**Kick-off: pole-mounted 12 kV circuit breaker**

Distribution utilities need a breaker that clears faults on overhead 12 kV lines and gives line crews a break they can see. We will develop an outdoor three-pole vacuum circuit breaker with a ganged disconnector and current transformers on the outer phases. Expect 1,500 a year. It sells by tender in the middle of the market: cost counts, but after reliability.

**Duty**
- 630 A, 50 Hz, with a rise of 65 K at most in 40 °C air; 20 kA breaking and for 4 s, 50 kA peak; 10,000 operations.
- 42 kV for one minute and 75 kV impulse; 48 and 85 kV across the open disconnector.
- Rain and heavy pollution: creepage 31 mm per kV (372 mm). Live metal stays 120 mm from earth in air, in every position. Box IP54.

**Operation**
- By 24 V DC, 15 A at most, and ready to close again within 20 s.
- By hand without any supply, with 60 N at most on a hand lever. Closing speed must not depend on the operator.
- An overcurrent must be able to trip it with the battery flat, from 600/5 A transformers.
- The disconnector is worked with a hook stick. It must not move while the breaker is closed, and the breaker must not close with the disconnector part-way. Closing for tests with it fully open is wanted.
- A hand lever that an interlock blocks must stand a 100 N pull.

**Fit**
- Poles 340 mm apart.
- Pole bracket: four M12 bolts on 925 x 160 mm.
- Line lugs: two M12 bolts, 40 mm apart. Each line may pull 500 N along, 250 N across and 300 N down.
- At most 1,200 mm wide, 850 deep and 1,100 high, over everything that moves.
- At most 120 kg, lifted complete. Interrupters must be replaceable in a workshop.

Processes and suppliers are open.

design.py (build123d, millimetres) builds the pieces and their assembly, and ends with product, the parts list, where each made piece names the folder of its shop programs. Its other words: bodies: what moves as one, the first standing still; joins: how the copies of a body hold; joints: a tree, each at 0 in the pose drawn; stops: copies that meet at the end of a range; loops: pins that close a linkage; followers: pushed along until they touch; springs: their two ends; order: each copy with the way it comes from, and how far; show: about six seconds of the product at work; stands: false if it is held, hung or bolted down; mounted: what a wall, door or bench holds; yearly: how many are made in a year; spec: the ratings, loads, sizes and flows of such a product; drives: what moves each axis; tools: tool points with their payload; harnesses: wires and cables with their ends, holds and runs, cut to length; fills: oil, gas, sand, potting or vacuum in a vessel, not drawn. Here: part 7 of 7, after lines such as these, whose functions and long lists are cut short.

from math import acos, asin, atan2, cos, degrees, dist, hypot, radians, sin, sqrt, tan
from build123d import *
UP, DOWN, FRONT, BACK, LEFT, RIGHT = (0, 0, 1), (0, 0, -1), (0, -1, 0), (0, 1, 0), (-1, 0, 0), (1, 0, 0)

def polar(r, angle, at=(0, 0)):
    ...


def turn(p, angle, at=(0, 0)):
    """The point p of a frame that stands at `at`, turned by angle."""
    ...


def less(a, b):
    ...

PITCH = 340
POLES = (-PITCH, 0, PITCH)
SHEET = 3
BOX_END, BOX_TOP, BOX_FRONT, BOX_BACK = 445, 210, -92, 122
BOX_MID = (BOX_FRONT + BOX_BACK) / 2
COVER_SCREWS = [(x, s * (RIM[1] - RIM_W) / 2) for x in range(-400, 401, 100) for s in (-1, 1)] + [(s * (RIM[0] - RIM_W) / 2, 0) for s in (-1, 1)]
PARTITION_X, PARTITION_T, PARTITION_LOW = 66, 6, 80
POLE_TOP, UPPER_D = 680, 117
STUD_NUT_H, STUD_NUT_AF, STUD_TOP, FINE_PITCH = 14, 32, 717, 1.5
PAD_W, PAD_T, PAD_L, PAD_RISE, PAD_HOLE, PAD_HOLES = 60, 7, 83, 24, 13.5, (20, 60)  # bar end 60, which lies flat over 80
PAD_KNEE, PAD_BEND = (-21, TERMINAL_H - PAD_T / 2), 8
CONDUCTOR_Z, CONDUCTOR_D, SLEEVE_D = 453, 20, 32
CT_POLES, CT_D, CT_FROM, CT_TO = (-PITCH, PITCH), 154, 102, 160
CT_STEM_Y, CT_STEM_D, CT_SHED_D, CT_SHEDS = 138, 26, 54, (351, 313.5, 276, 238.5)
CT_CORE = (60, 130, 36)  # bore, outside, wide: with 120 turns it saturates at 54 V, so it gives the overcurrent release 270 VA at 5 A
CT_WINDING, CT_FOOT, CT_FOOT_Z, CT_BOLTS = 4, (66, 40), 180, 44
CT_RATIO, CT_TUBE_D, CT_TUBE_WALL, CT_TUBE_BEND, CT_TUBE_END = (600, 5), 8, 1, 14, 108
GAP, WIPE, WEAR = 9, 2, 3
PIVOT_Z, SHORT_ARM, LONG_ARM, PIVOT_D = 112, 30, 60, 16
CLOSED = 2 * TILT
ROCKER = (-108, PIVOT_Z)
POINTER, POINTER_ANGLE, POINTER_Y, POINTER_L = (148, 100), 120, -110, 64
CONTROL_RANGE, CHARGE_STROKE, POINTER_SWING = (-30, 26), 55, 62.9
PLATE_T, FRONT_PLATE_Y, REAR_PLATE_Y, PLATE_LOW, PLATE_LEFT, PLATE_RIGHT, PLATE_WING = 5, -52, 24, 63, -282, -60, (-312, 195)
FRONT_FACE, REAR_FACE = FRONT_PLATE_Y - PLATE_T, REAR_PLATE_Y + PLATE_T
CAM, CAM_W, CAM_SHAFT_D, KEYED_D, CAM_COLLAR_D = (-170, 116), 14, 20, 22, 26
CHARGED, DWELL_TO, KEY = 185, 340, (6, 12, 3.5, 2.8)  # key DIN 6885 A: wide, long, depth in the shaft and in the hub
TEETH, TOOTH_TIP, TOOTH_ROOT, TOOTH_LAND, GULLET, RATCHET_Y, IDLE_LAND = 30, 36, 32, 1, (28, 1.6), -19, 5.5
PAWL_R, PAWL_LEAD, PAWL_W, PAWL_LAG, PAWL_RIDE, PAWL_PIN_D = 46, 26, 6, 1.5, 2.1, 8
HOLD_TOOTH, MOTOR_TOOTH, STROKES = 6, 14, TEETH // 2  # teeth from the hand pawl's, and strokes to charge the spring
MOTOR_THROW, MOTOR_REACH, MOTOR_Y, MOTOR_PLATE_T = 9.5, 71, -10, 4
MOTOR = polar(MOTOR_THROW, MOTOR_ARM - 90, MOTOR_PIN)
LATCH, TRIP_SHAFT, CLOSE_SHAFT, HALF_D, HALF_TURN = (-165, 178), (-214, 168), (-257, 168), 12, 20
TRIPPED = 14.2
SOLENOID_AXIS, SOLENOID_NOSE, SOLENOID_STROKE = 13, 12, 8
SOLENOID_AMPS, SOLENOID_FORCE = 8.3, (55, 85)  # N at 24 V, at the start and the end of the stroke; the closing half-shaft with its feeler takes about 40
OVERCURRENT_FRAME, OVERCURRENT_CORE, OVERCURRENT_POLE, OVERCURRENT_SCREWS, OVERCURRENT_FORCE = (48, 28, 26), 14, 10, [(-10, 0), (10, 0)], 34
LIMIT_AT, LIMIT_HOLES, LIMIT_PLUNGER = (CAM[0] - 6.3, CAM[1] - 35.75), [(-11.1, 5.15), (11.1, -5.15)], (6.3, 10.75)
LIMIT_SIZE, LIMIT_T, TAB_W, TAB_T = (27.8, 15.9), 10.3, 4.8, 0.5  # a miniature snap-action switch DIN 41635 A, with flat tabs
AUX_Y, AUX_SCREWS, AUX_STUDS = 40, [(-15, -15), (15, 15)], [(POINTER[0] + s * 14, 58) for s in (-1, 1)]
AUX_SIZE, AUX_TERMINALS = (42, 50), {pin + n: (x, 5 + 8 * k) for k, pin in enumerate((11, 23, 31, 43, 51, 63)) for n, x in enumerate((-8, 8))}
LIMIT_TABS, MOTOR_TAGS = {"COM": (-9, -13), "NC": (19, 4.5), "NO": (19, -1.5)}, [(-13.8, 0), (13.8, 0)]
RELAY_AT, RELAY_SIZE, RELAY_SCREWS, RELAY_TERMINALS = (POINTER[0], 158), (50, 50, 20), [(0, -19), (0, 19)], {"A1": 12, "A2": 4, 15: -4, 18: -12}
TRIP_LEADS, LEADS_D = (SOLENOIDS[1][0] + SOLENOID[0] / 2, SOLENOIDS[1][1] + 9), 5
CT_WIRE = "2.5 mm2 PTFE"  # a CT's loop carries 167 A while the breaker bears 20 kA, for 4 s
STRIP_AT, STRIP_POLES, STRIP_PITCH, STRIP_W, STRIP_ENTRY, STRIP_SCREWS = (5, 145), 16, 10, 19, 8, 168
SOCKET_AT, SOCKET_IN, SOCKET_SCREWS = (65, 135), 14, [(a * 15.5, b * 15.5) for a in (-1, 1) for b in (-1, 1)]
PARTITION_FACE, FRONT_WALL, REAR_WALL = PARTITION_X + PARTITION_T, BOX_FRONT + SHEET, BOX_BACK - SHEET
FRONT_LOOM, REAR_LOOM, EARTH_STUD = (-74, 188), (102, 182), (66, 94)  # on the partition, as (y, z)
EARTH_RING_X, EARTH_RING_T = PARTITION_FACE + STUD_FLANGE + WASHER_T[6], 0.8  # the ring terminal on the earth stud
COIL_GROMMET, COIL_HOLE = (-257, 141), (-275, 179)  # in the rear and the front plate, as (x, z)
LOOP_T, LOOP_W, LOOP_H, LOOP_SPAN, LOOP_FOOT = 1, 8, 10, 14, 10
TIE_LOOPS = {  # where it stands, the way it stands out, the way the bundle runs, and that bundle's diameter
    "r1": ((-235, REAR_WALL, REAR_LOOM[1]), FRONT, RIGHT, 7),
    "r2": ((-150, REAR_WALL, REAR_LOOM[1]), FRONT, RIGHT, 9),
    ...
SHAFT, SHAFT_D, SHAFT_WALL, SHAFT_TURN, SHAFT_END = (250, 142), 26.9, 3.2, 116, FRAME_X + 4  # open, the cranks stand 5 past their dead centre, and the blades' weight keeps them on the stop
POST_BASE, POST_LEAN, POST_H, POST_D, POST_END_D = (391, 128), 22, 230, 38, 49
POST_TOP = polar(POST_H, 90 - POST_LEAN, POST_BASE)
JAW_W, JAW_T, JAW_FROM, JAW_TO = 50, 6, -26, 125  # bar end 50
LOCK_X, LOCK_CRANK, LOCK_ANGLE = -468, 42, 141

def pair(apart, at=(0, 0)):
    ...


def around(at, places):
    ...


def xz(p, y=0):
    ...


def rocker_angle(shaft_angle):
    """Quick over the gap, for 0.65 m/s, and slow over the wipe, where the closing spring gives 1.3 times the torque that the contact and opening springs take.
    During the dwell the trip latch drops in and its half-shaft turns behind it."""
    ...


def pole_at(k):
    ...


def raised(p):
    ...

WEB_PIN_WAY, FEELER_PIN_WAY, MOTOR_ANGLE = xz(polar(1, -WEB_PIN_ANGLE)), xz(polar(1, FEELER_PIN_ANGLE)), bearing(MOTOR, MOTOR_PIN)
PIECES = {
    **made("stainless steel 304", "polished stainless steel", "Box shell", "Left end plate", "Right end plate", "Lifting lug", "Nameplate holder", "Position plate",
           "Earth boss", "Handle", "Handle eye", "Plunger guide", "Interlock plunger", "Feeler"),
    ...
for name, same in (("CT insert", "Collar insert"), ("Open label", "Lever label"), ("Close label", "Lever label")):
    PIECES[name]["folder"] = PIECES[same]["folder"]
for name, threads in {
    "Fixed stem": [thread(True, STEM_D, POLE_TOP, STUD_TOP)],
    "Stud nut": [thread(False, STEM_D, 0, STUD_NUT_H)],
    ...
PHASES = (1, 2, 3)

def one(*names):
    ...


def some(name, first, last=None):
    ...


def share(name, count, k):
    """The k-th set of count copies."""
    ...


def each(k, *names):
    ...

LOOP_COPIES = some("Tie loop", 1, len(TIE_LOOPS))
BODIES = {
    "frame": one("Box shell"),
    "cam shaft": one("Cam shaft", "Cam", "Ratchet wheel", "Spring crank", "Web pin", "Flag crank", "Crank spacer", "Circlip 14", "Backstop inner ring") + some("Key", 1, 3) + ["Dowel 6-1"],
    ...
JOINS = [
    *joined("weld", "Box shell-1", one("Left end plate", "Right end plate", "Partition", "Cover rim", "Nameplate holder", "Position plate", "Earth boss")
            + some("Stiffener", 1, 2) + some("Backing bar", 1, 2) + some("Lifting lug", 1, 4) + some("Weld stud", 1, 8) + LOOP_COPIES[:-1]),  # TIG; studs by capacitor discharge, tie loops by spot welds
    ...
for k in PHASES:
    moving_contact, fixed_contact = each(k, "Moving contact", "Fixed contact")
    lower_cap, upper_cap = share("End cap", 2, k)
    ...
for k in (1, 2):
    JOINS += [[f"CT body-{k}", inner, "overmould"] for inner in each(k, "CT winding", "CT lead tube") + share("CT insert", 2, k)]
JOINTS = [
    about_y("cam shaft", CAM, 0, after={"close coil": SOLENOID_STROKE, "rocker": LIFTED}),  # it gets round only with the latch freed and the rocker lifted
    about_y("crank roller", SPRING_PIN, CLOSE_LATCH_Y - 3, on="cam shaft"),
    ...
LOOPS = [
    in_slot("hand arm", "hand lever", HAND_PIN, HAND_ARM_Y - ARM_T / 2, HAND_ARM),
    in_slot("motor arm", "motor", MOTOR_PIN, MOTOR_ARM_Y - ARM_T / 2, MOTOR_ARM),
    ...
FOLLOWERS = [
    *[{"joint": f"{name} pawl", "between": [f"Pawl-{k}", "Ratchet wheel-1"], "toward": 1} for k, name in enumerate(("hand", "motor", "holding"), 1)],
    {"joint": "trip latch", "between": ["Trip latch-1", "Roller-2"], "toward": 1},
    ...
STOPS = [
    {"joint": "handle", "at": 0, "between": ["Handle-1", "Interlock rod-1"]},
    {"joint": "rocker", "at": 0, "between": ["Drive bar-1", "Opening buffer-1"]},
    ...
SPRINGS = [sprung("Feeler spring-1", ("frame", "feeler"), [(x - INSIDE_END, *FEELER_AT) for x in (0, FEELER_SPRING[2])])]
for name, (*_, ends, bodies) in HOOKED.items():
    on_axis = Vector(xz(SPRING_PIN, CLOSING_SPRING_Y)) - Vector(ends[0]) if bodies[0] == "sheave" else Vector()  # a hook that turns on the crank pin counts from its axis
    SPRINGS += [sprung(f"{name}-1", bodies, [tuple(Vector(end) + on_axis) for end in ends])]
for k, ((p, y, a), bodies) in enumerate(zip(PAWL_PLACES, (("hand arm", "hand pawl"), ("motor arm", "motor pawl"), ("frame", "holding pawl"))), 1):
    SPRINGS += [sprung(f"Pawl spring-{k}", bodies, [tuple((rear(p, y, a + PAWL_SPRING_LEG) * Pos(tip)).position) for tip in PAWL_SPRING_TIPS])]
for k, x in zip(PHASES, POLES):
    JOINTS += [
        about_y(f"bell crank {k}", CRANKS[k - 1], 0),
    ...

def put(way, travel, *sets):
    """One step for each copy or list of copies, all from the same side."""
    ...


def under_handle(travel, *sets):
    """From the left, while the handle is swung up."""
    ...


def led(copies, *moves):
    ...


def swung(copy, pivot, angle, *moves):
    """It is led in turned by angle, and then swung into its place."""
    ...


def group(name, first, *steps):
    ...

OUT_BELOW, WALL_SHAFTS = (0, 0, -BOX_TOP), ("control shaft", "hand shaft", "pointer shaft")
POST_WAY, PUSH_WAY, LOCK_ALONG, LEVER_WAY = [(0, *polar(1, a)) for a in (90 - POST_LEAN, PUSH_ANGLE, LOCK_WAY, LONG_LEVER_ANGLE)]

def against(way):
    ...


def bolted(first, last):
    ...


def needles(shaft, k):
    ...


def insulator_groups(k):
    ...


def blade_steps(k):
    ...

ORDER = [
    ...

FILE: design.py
    *group("control crank", "Small crank-2", put(BACK, 15, "Crank post-2")),
    *group("flag crank", "Flag crank-1", put(FRONT, 15, "Dowel 6-1")),
    *group("trip latch", "Trip latch-1", put(BACK, 70, "Spring post-1", needles(PIVOT_D, 1), "Latch shaft-1"), put(FRONT, 60, "Circlip 16-8")),
    *group("close latch", "Close latch-1", put(FRONT, 20, "Spring post-2")),
    *group("lockout", "Lockout pawl-1", put(FRONT, 15, "Spring post-5")),
    *group("front plate", "Front plate-1", put(FRONT, 20, one("Backstop housing", "Control bush", "Trip bearing", "Pawl stop") + some("Link stud", 1, 2) + some("Bush 12", 1, 2)),
           put(BACK, 20, some("Stop screw", 1, 2) + one("Pawl stud", "Return post") + some("Plate nut", 2, 3), "Pawl spring-3", "Pawl-3", "Small clip-3"),
           put(FRONT, 20, some("Stop nut", 1, 2) + one("Plate nut")),
           put(FRONT, 20, *[each(k, "Solenoid", "Solenoid plunger") for k in (1, 2)]), put(BACK, 12, some("Solenoid screw", 1, 4)),
           put(BACK, 20, one("Overcurrent release", "Overcurrent plunger")), put(FRONT, 12, some("Solenoid screw", 5, 6))),
    *group("rear plate", "Rear plate-1", put(BACK, 20, some("Bush 12", 3, 4) + ["Bearing housing-1", "Spring post-4", "Latch stop-1", "Coil grommet-1"], needles(CAM_SHAFT_D, 1)),
           put(FRONT, 30, ["Spring post-3", "Latch stop-2"] + some("Motor pillar", 1, 2)),
           put(BACK, 20, *bolted(5, 6)), put(FRONT, 170, "@gear motor", *bolted(11, 12))),
    *group("mechanism", "@front plate", put(FRONT, 130, one("Trip half shaft", "Close half shaft")), put(FEELER_PIN_WAY, 20, "Feeler pin-1"),
           swung("@trip latch", LATCH, TRIPPED, (0, 120, 0)), put(BACK, 110, "@hand crank", "@cam shaft"), swung("@rocker shaft", ROCKER, CLOSED, (0, PLATE_T + 0.5, 0), (120, 0, 0)),
           led("Hand return spring-1", (0, 8, 0), (130, 0, 0)),
           put(BACK, 110, some("Cross bar", 1, 4)), put(FRONT, 30, *bolted(7, 10)),
           put(BACK, 100, "@rear plate", *bolted(1, 4)), put(UP, 20, "Trip latch spring-1"),
           put(FRONT, 30, one("Backstop outer ring", "Backstop inner ring")),  # a flat ram presses both rings home at once
           put(FRONT, 30, "Release link-1", "@lockout", ["Small clip-4", "Small clip-6"], "@control crank", one("Centring spring", "Paddle spring"), "@flag crank", "Flag fork-1"),
           put(BACK, 45, some("Circlip 12", 1, 3), "Spring crank-1"), put(WEB_PIN_WAY, 36, "Web pin-1"),
           put(BACK, 45, "Crank roller-1", "Crank spacer-1", "@sheave", "Circlip 14-1", "Close latch spring-1", "@close latch", "Circlip 12-4",
               one("Limit switch", "Limit switch plunger"), some("Limit switch screw", 1, 2)),
           *[led(some(name, 1, 2), (0, -7, 0), (0, 0, -50)) for name in ("Setting washer", "Setting nut")]),
    *led("@mechanism", (0, 0, -38), (0, -2, 0), (0, 0, -56), (0, 4, 0), OUT_BELOW),
    *[step for name in ("Stud washer", "Fixing nut") for studs, *aside in (
        ((1,), (0, 5, 0), (0, 0, -19), (30, 0, 0), (0, -5, 0), (17, 0, 0)), ((2,), (18, 0, 0)), ((3, 4), (-44, 0, 0)), ((5, 6), (0, 4, 0), (0, 0, -19), (47, 0, 0)))
      for step in led([f"{name}-{k}" for k in studs], (0, 0, -16), *aside, OUT_BELOW)],
    *[step for name in ("Tie washer", "Tie bolt") for k, out in ((1, -21), (2, 21)) for step in led(share(name, 2, k), (0, out, 0), (0, 0, -57), (0, -out / 4, 0), OUT_BELOW)],
    *group("auxiliary", "Switch bracket-1", put(BACK, 30, one("Auxiliary switch", "Auxiliary spindle")), put(FRONT, 30, some("Auxiliary screw", 1, 2), "Close relay-1", some("Relay screw", 1, 2))),
    *put(DOWN, 210, "@auxiliary"),
    *[step for name in ("Stud washer", "Fixing nut") for step in led(some(name, 7, 8), (0, 0, -18), (0, 42, 0), OUT_BELOW)],
    *led("Terminal strip-1", (20, 0, 0), (0, BOX_MID - STRIP_AT[0], 0), OUT_BELOW), *led(some("Strip screw", 1, 2), (22, 0, 0), OUT_BELOW),
    *[step for copies in (some("Grommet", 1, 2), *some("Earth stud washer", 1, 2), "Earth stud nut-1") for step in led(copies, (30, 0, 0), (0, 0, -100))],
    *group("drive bar", "Drive bar-1", put(UP, 20, "Spring tab-1"), put(FRONT, 40, some("Bar bush", 1, 4) + one("Fork pin", "Lockout pin")),
           put(RIGHT, 30, "Tensioner lock nut-1", "Tensioner-1"), put(LEFT, 20, "Tensioner nut-1")),
    *put(DOWN, 110, "@drive bar"), *put(BACK, 45, some("Bar pin", 1, 4)), *put(UP, 10, some("Bar clip", 1, 8)),
    *led("Opening spring-1", (-4, 0, 30), (-30, 0, 0), (0, -45, 0), (0, 0, -170)),
    *put(DOWN, 130, "Eye bolt nut-1"), *led("Spring eye bolt-1", (-36, 0, 0), (0, 0, -130)), *put(DOWN, 140, "Closing spring-1"), *put(RIGHT, 22, "Eye bolt nut-2"),

    *[step for k, name in enumerate(WALL_SHAFTS, 1)
      for step in group(name, f"Wall bush-{k}", put(FRONT, 95, f"Shaft seal-{k}", f"{name.capitalize()}-1"), put(BACK, 70, f"Circlip 12-{k + 4}"))],
    *led("Position fork-1", (0, -10, 0), (0, 0, -120)), *led("Position fork-2", (0, -6, 0), xz(polar(14, POINTER_ANGLE)), (-30, 0, 0), OUT_BELOW),
    *group("flag shaft", "Flag shaft-1", put(BACK, 45, "Flag seal-1")),
    *put(FRONT, 95, *[f"@{name}" for name in WALL_SHAFTS], some("Wall bush washer", 1, 9), some("Wall bush screw", 1, 9), "Flag bush-1", "@flag shaft"),
    *put(DOWN, 14, ["Small clip-5", "Fork clip-1"]),
    *[step for k, inward in ((1, 11), (2, -11)) for copy in each(k, "Fork washer", "Fork bolt") for step in led(copy, (0, inward, 0), OUT_BELOW)],
    *put(FRONT, 20, one("Charge sign", "Nameplate"), some("Sign screw", 1, 2), some("Nameplate rivet", 1, 4), one("Charge pointer", "Position pointer"),
         some("Pointer washer", 1, 2), some("Pointer screw", 1, 2)),
    *group("control lever", "Control lever-1", put(FRONT, 15, some("Lever label", 1, 2), some("Label rivet", 1, 4))),
    *group("charging lever", "Charging lever-1", put(FRONT, 15, "Lever label-3", some("Label rivet", 5, 6))),
    *put(FRONT, 30, "@control lever", "@charging lever", some("Lever washer", 1, 2), some("Lever nut", 1, 2)),
    *put(FRONT, 55, "Earth washer-1", "Earth washer-2", "Earth nut-1", "Earth bolt-1"),
    *put(RIGHT, 20, "Control socket-1", some("Socket screw", 1, 4)),

    *[step for k in PHASES for step in insulator_groups(k)],
    *group("quadrant", "Stop quadrant-1", put(RIGHT, 20, "Shaft hub-4")),
    *group("disconnector", "Cross beam-1", put(LEFT, 50, "Left side plate-1"), put(RIGHT, 50, "Right side plate-1", "Shaft bearing-1", "Stop pin-1"), put(LEFT, 50, "Shaft bearing-2"),
           put(LEFT, 20, some("Bearing bolt", 1, 2)), put(RIGHT, 20, some("Bearing bolt", 3, 4)),
           put(RIGHT, 50, "@quadrant"), put(DOWN, 110, "Shaft hub-6", *[f"@shaft crank {k}" for k in PHASES]), put(LEFT, 930, "Disconnector shaft-1"), put(RIGHT, 20, "Shaft plug-1"),
           put(against(LEVER_WAY), 40, some("Hub pin", 1, 4) + ["Hub pin-6"]),
           put(POST_WAY, 30, *[f"@post {k}" for k in PHASES], *[f"@jaw {k}" for k in PHASES], some("Pad washer", 1, 6), some("Pad bolt", 1, 6)), put(against(POST_WAY), 60, some("Post bolt", 1, 6))),
    *put(BACK, 80, "@disconnector"), *put(BACK, 30, some("Frame washer", 1, 6), some("Frame bolt", 1, 6)),
    *[step for k in PHASES for step in blade_steps(k)],
    *group("interlock link", "Interlock strap-1", put(against(LOCK_ALONG), 30, "Interlock rod-1", "Clevis nut-1", "Clevis-1")),
    *group("interlock", "Interlock crank-1", put(LEFT, 20, "Shaft hub-5"), put(LOCK_ALONG, 40, "@interlock link"), put(LEFT, 25, "Crank pin-4"),
           put((0, *polar(1, LOCK_ANGLE - 90)), 14, "Split pin-7")),
    *under_handle(135, "@interlock"), *under_handle(25, "Strap keeper-1"),
    *put(UP, 30, "Guide split pin-1"),
    *group("long lever", "Disconnector lever-1", put(RIGHT, 20, "Lever hub-1", some("Hook ring", 1, 2)), put(LEFT, 15, one("Open label", "Close label"), some("Long rivet", 1, 4))),
    *put(LEFT, 45, "@long lever"), *put(against(LEVER_WAY), 40, ["Hub pin-5", "Hub pin-7"]),
    *group("cover", "Bottom cover-1", put(DOWN, 15, "Breather-1"), put(UP, 15, "Breather nut-1")),
    *put(DOWN, 45, "Cover gasket-1", "@cover", some("Cover bolt", 1, len(COVER_SCREWS))),
]

TOP_PAD = turn((PAD_L - PAD_HOLES[0], -PAD_T / 2), 180 - PAD_RISE, (PAD_KNEE[0], PAD_KNEE[1] + POLE_TOP + STUD_NUT_H))
LINE_PAD = turn((JAW_TO - PAD_HOLES[0], JAW_T), -POST_LEAN, POST_TOP)
MATES = [
    *[[f"Top terminal-{k}", "bar end 60", raised((x, *TOP_PAD)), (0, *polar(1, 90 - PAD_RISE))] for k, x in zip(PHASES, POLES)],
    *[[f"Line pad-{k}", "bar end 50", raised((x, *LINE_PAD)), POST_WAY] for k, x in zip(PHASES, POLES)],
]


# ---------------------------------------------------------------- product: wiring
# The control supply, 24 V DC, is fused in the pole's controller, comes in at the control socket and goes to the terminal strip:
#   charging motor, 2.8 A, through the limit switch, which changes over when the spring is charged;
#   close coil, 8.3 A, from the limit switch's charged side, through the close relay and a contact that is made while the breaker is open;
#   the relay gives one pulse for each command, so a command that is held on can't pump the breaker;
#   trip coil, 8.3 A for 1 s, through a contact that is made while it is closed; two more contacts report the position.
# Each CT, 600/5 A, has a loop of its own through a separate controller, which must work without the battery and is still to be chosen; their common return is earthed at one point.
# It has to time an overcurrent in either phase, and only then switch that CT's current into the overcurrent release, which is dead in service.
def wire_end(on, by, out, pins):
    """Ferrules are crimped on once the wires are threaded."""
    middle = [sum(p[k] for p in pins.values()) / len(pins) for k in range(3)]
    return {"on": on, "by": by, "at": raised(middle), "out": out, "pins": {str(pin): raised(p) for pin, p in pins.items()}, "fitted_in_place": by == "ferrule"}


def leads(on, place, out, row=UP, pitch=2.6):
    return {"on": on, "by": "lead", "at": raised(place), "out": out, "row": row, "pitch": pitch}


def strip_end(out, *poles):
    z = STRIP_AT[1] + out[2] * STRIP_W / 2
    return wire_end("Terminal strip-1", "ferrule", out, {k: (PARTITION_FACE + STRIP_ENTRY, STRIP_AT[0] + pole_at(k), z) for k in poles})


def aux_end(*pins):
    return wire_end("Auxiliary switch-1", "ferrule", UP, {pin: (POINTER[0] + x, AUX_Y + y, POINTER[1] + AUX_SIZE[0] / 2) for pin, (x, y) in AUX_TERMINALS.items() if pin in pins})


def ties(*names, side=0):
    """A loom lies on the back of its loops, and a unit's own leads on one side of them."""
    holds = {}
    for name in names:
        foot, out, along, bundle = TIE_LOOPS[name]
        off = Vector(out).cross(Vector(along)) * side * (LOOP_W + LEADS_D) / 2 if side else Vector(out) * bundle / 2
        holds[name] = {"tie": LOOP_COPIES[list(TIE_LOOPS).index(name)], "at": raised(tuple(Vector(foot) + Vector(out) * LOOP_H + off)), "along": along}
    return holds


def run(*via, **more):
    return {"via": [raised(p) if isinstance(p, tuple) else p for p in via], **more}


def harness(name, ends, holds, runs, wires, after="Socket screw-4"):
    return {"name": name, "after": after, "ends": ends, "holds": holds, "runs": runs, "wires": wires}


def ct_leads(k, net, poles, holds, length, *via):
    """From the winding down the lead tube; poles: where its ends S1 and S2 go on the strip."""
    x = CT_POLES[k - 1]
    winding = leads(f"CT winding-{k}", (x, CT_STEM_Y, CONDUCTOR_Z - CT_CORE[1] / 2 - CT_WINDING), DOWN, RIGHT)
    tube = [(x, CT_STEM_Y, CT_FOOT_Z + CT_TUBE_BEND), (x, CT_STEM_Y - CT_TUBE_BEND, CT_FOOT_Z), (x, CT_TUBE_END, CT_FOOT_Z)]
    return harness(f"CT leads {k}", {"ct": winding, "x": strip_end(UP, *poles)}, holds, [run("ct", length, *tube, *via, "x", cover="sleeve")],
                   [[net if pole < 14 else "CT RETURN", f"ct.{pin}", f"x.{pole}", f"{CT_WIRE} {colour}", CT_RATIO[1]] for pin, pole, colour in zip((1, 2), poles, ("black", "white"))])


CONTROL_WIRES = {  # pole of the strip and pin of the socket: net, colour, amps, and where the mechanism's loom takes it
    1: ("TRIP-", "blue", SOLENOID_AMPS, None),
    2: ("TRIP+", "red", SOLENOID_AMPS, "aux.23"),
    3: ("COMMON", "grey", 0.1, "aux.31"),
    4: ("OPEN", "white", 0.1, "aux.32"),
    5: ("CLOSED", "orange", 0.1, "aux.44"),
    6: ("CLOSE+", "red", 0.1, "relay.A1"),
    7: ("CLOSE-", "blue", 0.1, "relay.A2"),
    8: ("MOTOR+", "red", 2.8, "limit.COM"),
    9: ("MOTOR-", "blue", 2.8, "motor.2"),
    10: ("CHARGED", "violet", 0.1, "limit.NO"),
}
CT_WIRES = {11: ("CT A", "black"), 12: ("CT C", "brown"), 13: ("RELEASE", "grey"), 14: ("CT RETURN", "white")}
SOCKET_PINS = {k: polar(9.5, 36 * k, SOCKET_AT) for k in CONTROL_WIRES} | {k: polar(3.5, 90 * k, SOCKET_AT) for k in CT_WIRES}

HARNESSES = [
    harness("Mechanism loom", {
        "a": strip_end(UP, 2, 3, 4, 5), "b": strip_end(UP, 6, 7, 8, 9, 10), "c": strip_end(UP, 13, 14), "aux": aux_end(11, 12, 23, 31, 32, 44),
        "limit": wire_end("Limit switch-1", "flag", BACK, {pin: xz(around(LIMIT_AT, [p])[0], REAR_FACE + (LIMIT_T + TAB_W) / 2) for pin, p in LIMIT_TABS.items()}),
        "motor": wire_end("Charging motor-1", "solder", RIGHT, {k: xz(turn(p, 45, MOTOR), MOTOR_Y + 122) for k, p in zip((2, 1), MOTOR_TAGS)}),
        "relay": wire_end("Close relay-1", "ferrule", LEFT, {pin: (RELAY_AT[0] - RELAY_SIZE[0] / 2, AUX_Y - SHEET - RELAY_SIZE[2] / 2, RELAY_AT[1] + z) for pin, z in RELAY_TERMINALS.items()}),
        "close": leads("Solenoid-1", xz(COIL_HOLE, FRONT_FACE), BACK),
        "release": wire_end("Overcurrent release-1", "solder", BACK, {k: xz(p, FRONT_PLATE_Y + OVERCURRENT_FRAME[2]) for k, p in enumerate(pair(5, COIL_GROMMET), 1)})},
        {**ties("r1", "r2", "r3", "m1", "t1", "t2", "t3"), "y": {"at": raised(xz(COIL_GROMMET, REAR_PLATE_Y - 14)), "along": FRONT},
         "g": {"by": "Coil grommet-1", "at": raised(xz(COIL_GROMMET, REAR_PLATE_Y + PLATE_T / 2)), "along": FRONT}},
        [run("g", 115, (-262, 54, 141), "r1", 88, "r2", 145, "r3", 140, (PARTITION_X, *less(REAR_LOOM, (1, 1))), "t1", 52, "t2", 52, "t3", cover="ties"),
         run("t1", 53, "c"), run("t2", 52, "b"), run("t3", 48, "a"), run("t1", 115, (135, 92, 172), "aux", cover="ties"), run("t2", 75, (100, 2, 175), "relay"),
         run("r2", 88, "m1", 54, "motor"), run("m1", 135, (-206, 75, 72), "limit"),
         run("g", 17, "y", 41, "release"), run("y", 100, (-259, -14, 145), (-270, -20, 160), xz(COIL_HOLE, -32), "close", cover="sleeve")],
        [*[[net, f"{'ab'[k > 5]}.{k}", to, f"1 mm2 {colour}", amps] for k, (net, colour, amps, to) in CONTROL_WIRES.items() if to],
         ["CHARGED", "b.10", "relay.15", "1 mm2 violet", SOLENOID_AMPS], ["MOTOR-", "b.9", "close.2", "1 mm2 blue", SOLENOID_AMPS],  # twin ferrules on the strip
         ["CLOSE PULSE", "relay.18", "aux.11", "1 mm2 brown", SOLENOID_AMPS], ["CLOSE COIL", "aux.12", "close.1", "1 mm2 brown", SOLENOID_AMPS], ["MOTOR RUN", "limit.NC", "motor.1", "1 mm2 brown", 2.8],
         ["RELEASE", "c.13", "release.1", "1.5 mm2 PTFE grey", CT_RATIO[1]], ["CT RETURN", "c.14", "release.2", "1.5 mm2 PTFE white", CT_RATIO[1]]]),
    harness("Trip coil leads", {"a": strip_end(UP, 1), "aux": aux_end(24), "trip": leads("Solenoid-2", xz(TRIP_LEADS, FRONT_FACE - 20), RIGHT)},
            ties("f1", "f2") | ties("t2", "t3", side=-1),
            [run("trip", 43, "f2", 123, "f1", 124, (PARTITION_X, *FRONT_LOOM), "t3", 52, "t2", 115, (125, 55, 170), "aux"), run("t3", 85, "a")],
            [["TRIP-", "a.1", "trip.2", "1 mm2 blue", SOLENOID_AMPS], ["TRIP COIL", "aux.24", "trip.1", "1 mm2 brown", SOLENOID_AMPS]]),
    ct_leads(1, "CT A", (11, 16), ties("r1", "r2", "r3", "t1", side=1), 345, "r1", 87, "r2", 143, "r3", 140, (PARTITION_X, *less(REAR_LOOM, (-3, -3))), "t1", 55),
    ct_leads(2, "CT C", (12, 15), ties("r4") | ties("t1", side=-1), 380, (PITCH - CT_TUBE_BEND, CT_TUBE_END - CT_TUBE_BEND, CT_FOOT_Z), "r4", 136, "t1", 60),
    harness("Socket loom", {
        "a": strip_end(DOWN, 1, 2, 3, 4, 5), "b": strip_end(DOWN, 6, 7, 8, 9, 10), "c": strip_end(DOWN, *CT_WIRES),
        "socket": wire_end("Control socket-1", "solder", LEFT, {k: (BOX_END - SOCKET_IN, *p) for k, p in SOCKET_PINS.items()})},
        ties("s1", "s2", "s3"),
        [run("socket", 140, "s1", 142, "s2", 140, (115, 82, 90), "s3", cover="ties"), run("s3", 100, "a"), run("s3", 55, "b"), run("s2", 150, (105, 55, 108), "c", cover="ties")],
        [[net, f"socket.{k}", f"{'ab'[k > 5]}.{k}", f"1 mm2 {colour}", amps] for k, (net, colour, amps, _) in CONTROL_WIRES.items()]
        + [[net, f"socket.{k}", f"c.{k}", f"{CT_WIRE} {colour}", CT_RATIO[1]] for k, (net, colour) in CT_WIRES.items()]),
    harness("Earth wire", {"c": strip_end(DOWN, 15), "stud": {"on": "Earth stud-1", "by": "ring M6", "at": raised((EARTH_RING_X, *EARTH_STUD)), "out": UP, "row": RIGHT}},
            {}, [run("c", 27, "stud")], [["CT RETURN>PE", "c.15", "stud.1", "2.5 mm2 green-yellow"]], after="Earth stud washer-1"),
]

MOTOR_TORQUE, CHARGING_TORQUE = 5, 23500  # N m at the gear motor; N mm at the cam shaft, at the most
TERMINAL_LOADS = (500, 250, 300)  # N, the rated pull of a line on its terminal: along it, across it, and down

# Main circuit, 12 kV, 630 A: top terminal, fixed stem, contacts, moving stem, flexible link, side conductor (through the CT), blades, line pad.
product = {
    "name": "Outdoor 12 kV vacuum circuit breaker with disconnector",
    "yearly": 1500,
    "pieces": PIECES,
    "bodies": BODIES,
    "joins": JOINS,
    "joints": JOINTS,
    "loops": LOOPS,
    "followers": FOLLOWERS,
    "stops": STOPS,
    "springs": SPRINGS,
    "drives": [
        {"joint": "motor", "by": one("Gearbox", "Gear motor shaft"), "rated": MOTOR_TORQUE, "peak": 2 * MOTOR_TORQUE, "speed": 360, "brake": False},
        {"joint": "close coil", "by": each(1, "Solenoid", "Solenoid plunger"), "rated": SOLENOID_FORCE[0], "peak": SOLENOID_FORCE[1], "speed": 600, "brake": False},
        {"joint": "trip coil", "by": each(2, "Solenoid", "Solenoid plunger"), "rated": SOLENOID_FORCE[0], "peak": SOLENOID_FORCE[1], "speed": 600, "brake": False},
        {"joint": "overcurrent coil", "by": one("Overcurrent release", "Overcurrent plunger"), "rated": OVERCURRENT_FORCE, "peak": OVERCURRENT_FORCE, "speed": 600, "brake": False},
    ],
    "tools": [{"on": "Top terminal-2", "at": raised((0, *TOP_PAD)), "payload_kg": 30}],  # the line's lead
    "fills": [{"in": f"Envelope-{k}", "of": "vacuum", "litres": 0.5} for k in PHASES],
    "harnesses": HARNESSES,
    "order": ORDER,
    "show": [
        {"move": {"hand lever": CHARGE_STROKE, "cam shaft": 360 / TEETH}, "seconds": 0.5},  # one stroke by hand
        {"move": {"hand lever": 0}, "seconds": 0.4},
        {"move": {"motor": 180, "cam shaft": 2 * 360 / TEETH}, "seconds": 0.25, "steady": True},  # each turn of the motor brings one more tooth
        {"move": {"motor": 360}, "seconds": 0.25, "steady": True},
        {"move": {"motor": (STROKES - 1) * 360, "cam shaft": STROKES * 360 / TEETH}, "seconds": 1, "steady": True},
        {"move": {"cam shaft": CHARGED}, "seconds": 0.1},  # past its dead centre, the spring pulls the crank on to the latch
        {"move": {"control lever": CONTROL_RANGE[0], "close coil": SOLENOID_STROKE}, "seconds": 0.3},
        *[{"move": {"cam shaft": angle, "rocker": rocker_angle(angle + 5)}, "seconds": 0.07, "steady": True} for angle in range(DWELL_TO - 135, DWELL_TO + 1, 15)],  # the spring closes the breaker
        {"move": {"cam shaft": 360, "rocker": CLOSED}, "seconds": 0.1, "steady": True},  # the rocker settles on the trip latch
        {"move": {"control lever": 0, "close coil": 0}, "seconds": 0.4},
        {"move": {"control lever": CONTROL_RANGE[1], "trip coil": SOLENOID_STROKE}, "seconds": 0.3},
        {"move": {"rocker": 0}, "seconds": 0.3},  # it opens
        {"move": {"control lever": 0, "trip coil": 0}, "seconds": 0.3},
        {"move": {"disconnector": SHAFT_TURN}, "seconds": 1.1},  # the blades isolate the line
        {"move": {"disconnector": 0}, "seconds": 1},
    ],
    "stands": False,
    "mounted": one("Left end plate", "Right end plate"),
    "spec": {
        "volts": 12000, "amps": 630, "hz": 50, "ka": 20, "bil_kv": 75, "watts_lost": 180, "cooling": "AN", "ip": "IP54",
        "size": [1068, 746, 860],  # over the levers
        "work": [
            {"drive": "rocker", "by": "spring", "out": "trunnion 2", "travel": GAP + WIPE, "newtons": 2000},  # the closing spring drives the rocker through the cam
            {"drive": "hand lever", "by": "arm", "out": "hand arm", "travel": 360 / TEETH + PAWL_LAG, "newtons": CHARGING_TORQUE},
            {"drive": "motor", "by": "motor", "out": "motor arm", "travel": 360 / TEETH + PAWL_LAG, "newtons": CHARGING_TORQUE, "rated": 1000 * MOTOR_TORQUE},
            {"drive": "disconnector", "by": "arm", "out": "blade 2", "travel": 82},
        ],
        "loads": [{"on": on, "newtons": newtons, "way": way, "at": raised((0, *pad))}
                  for on, pad, line in (("Top terminal-2", TOP_PAD, FRONT), ("Line pad-2", LINE_PAD, BACK)) for newtons, way in zip(TERMINAL_LOADS, (line, RIGHT, DOWN))],
        "mates": MATES,
        "swap": {"pull": UP, "grip": "Lifting lug-1", "release": "four M12 bolts", "live": False, "tools": True},
        "grams": 90000,
    },
}
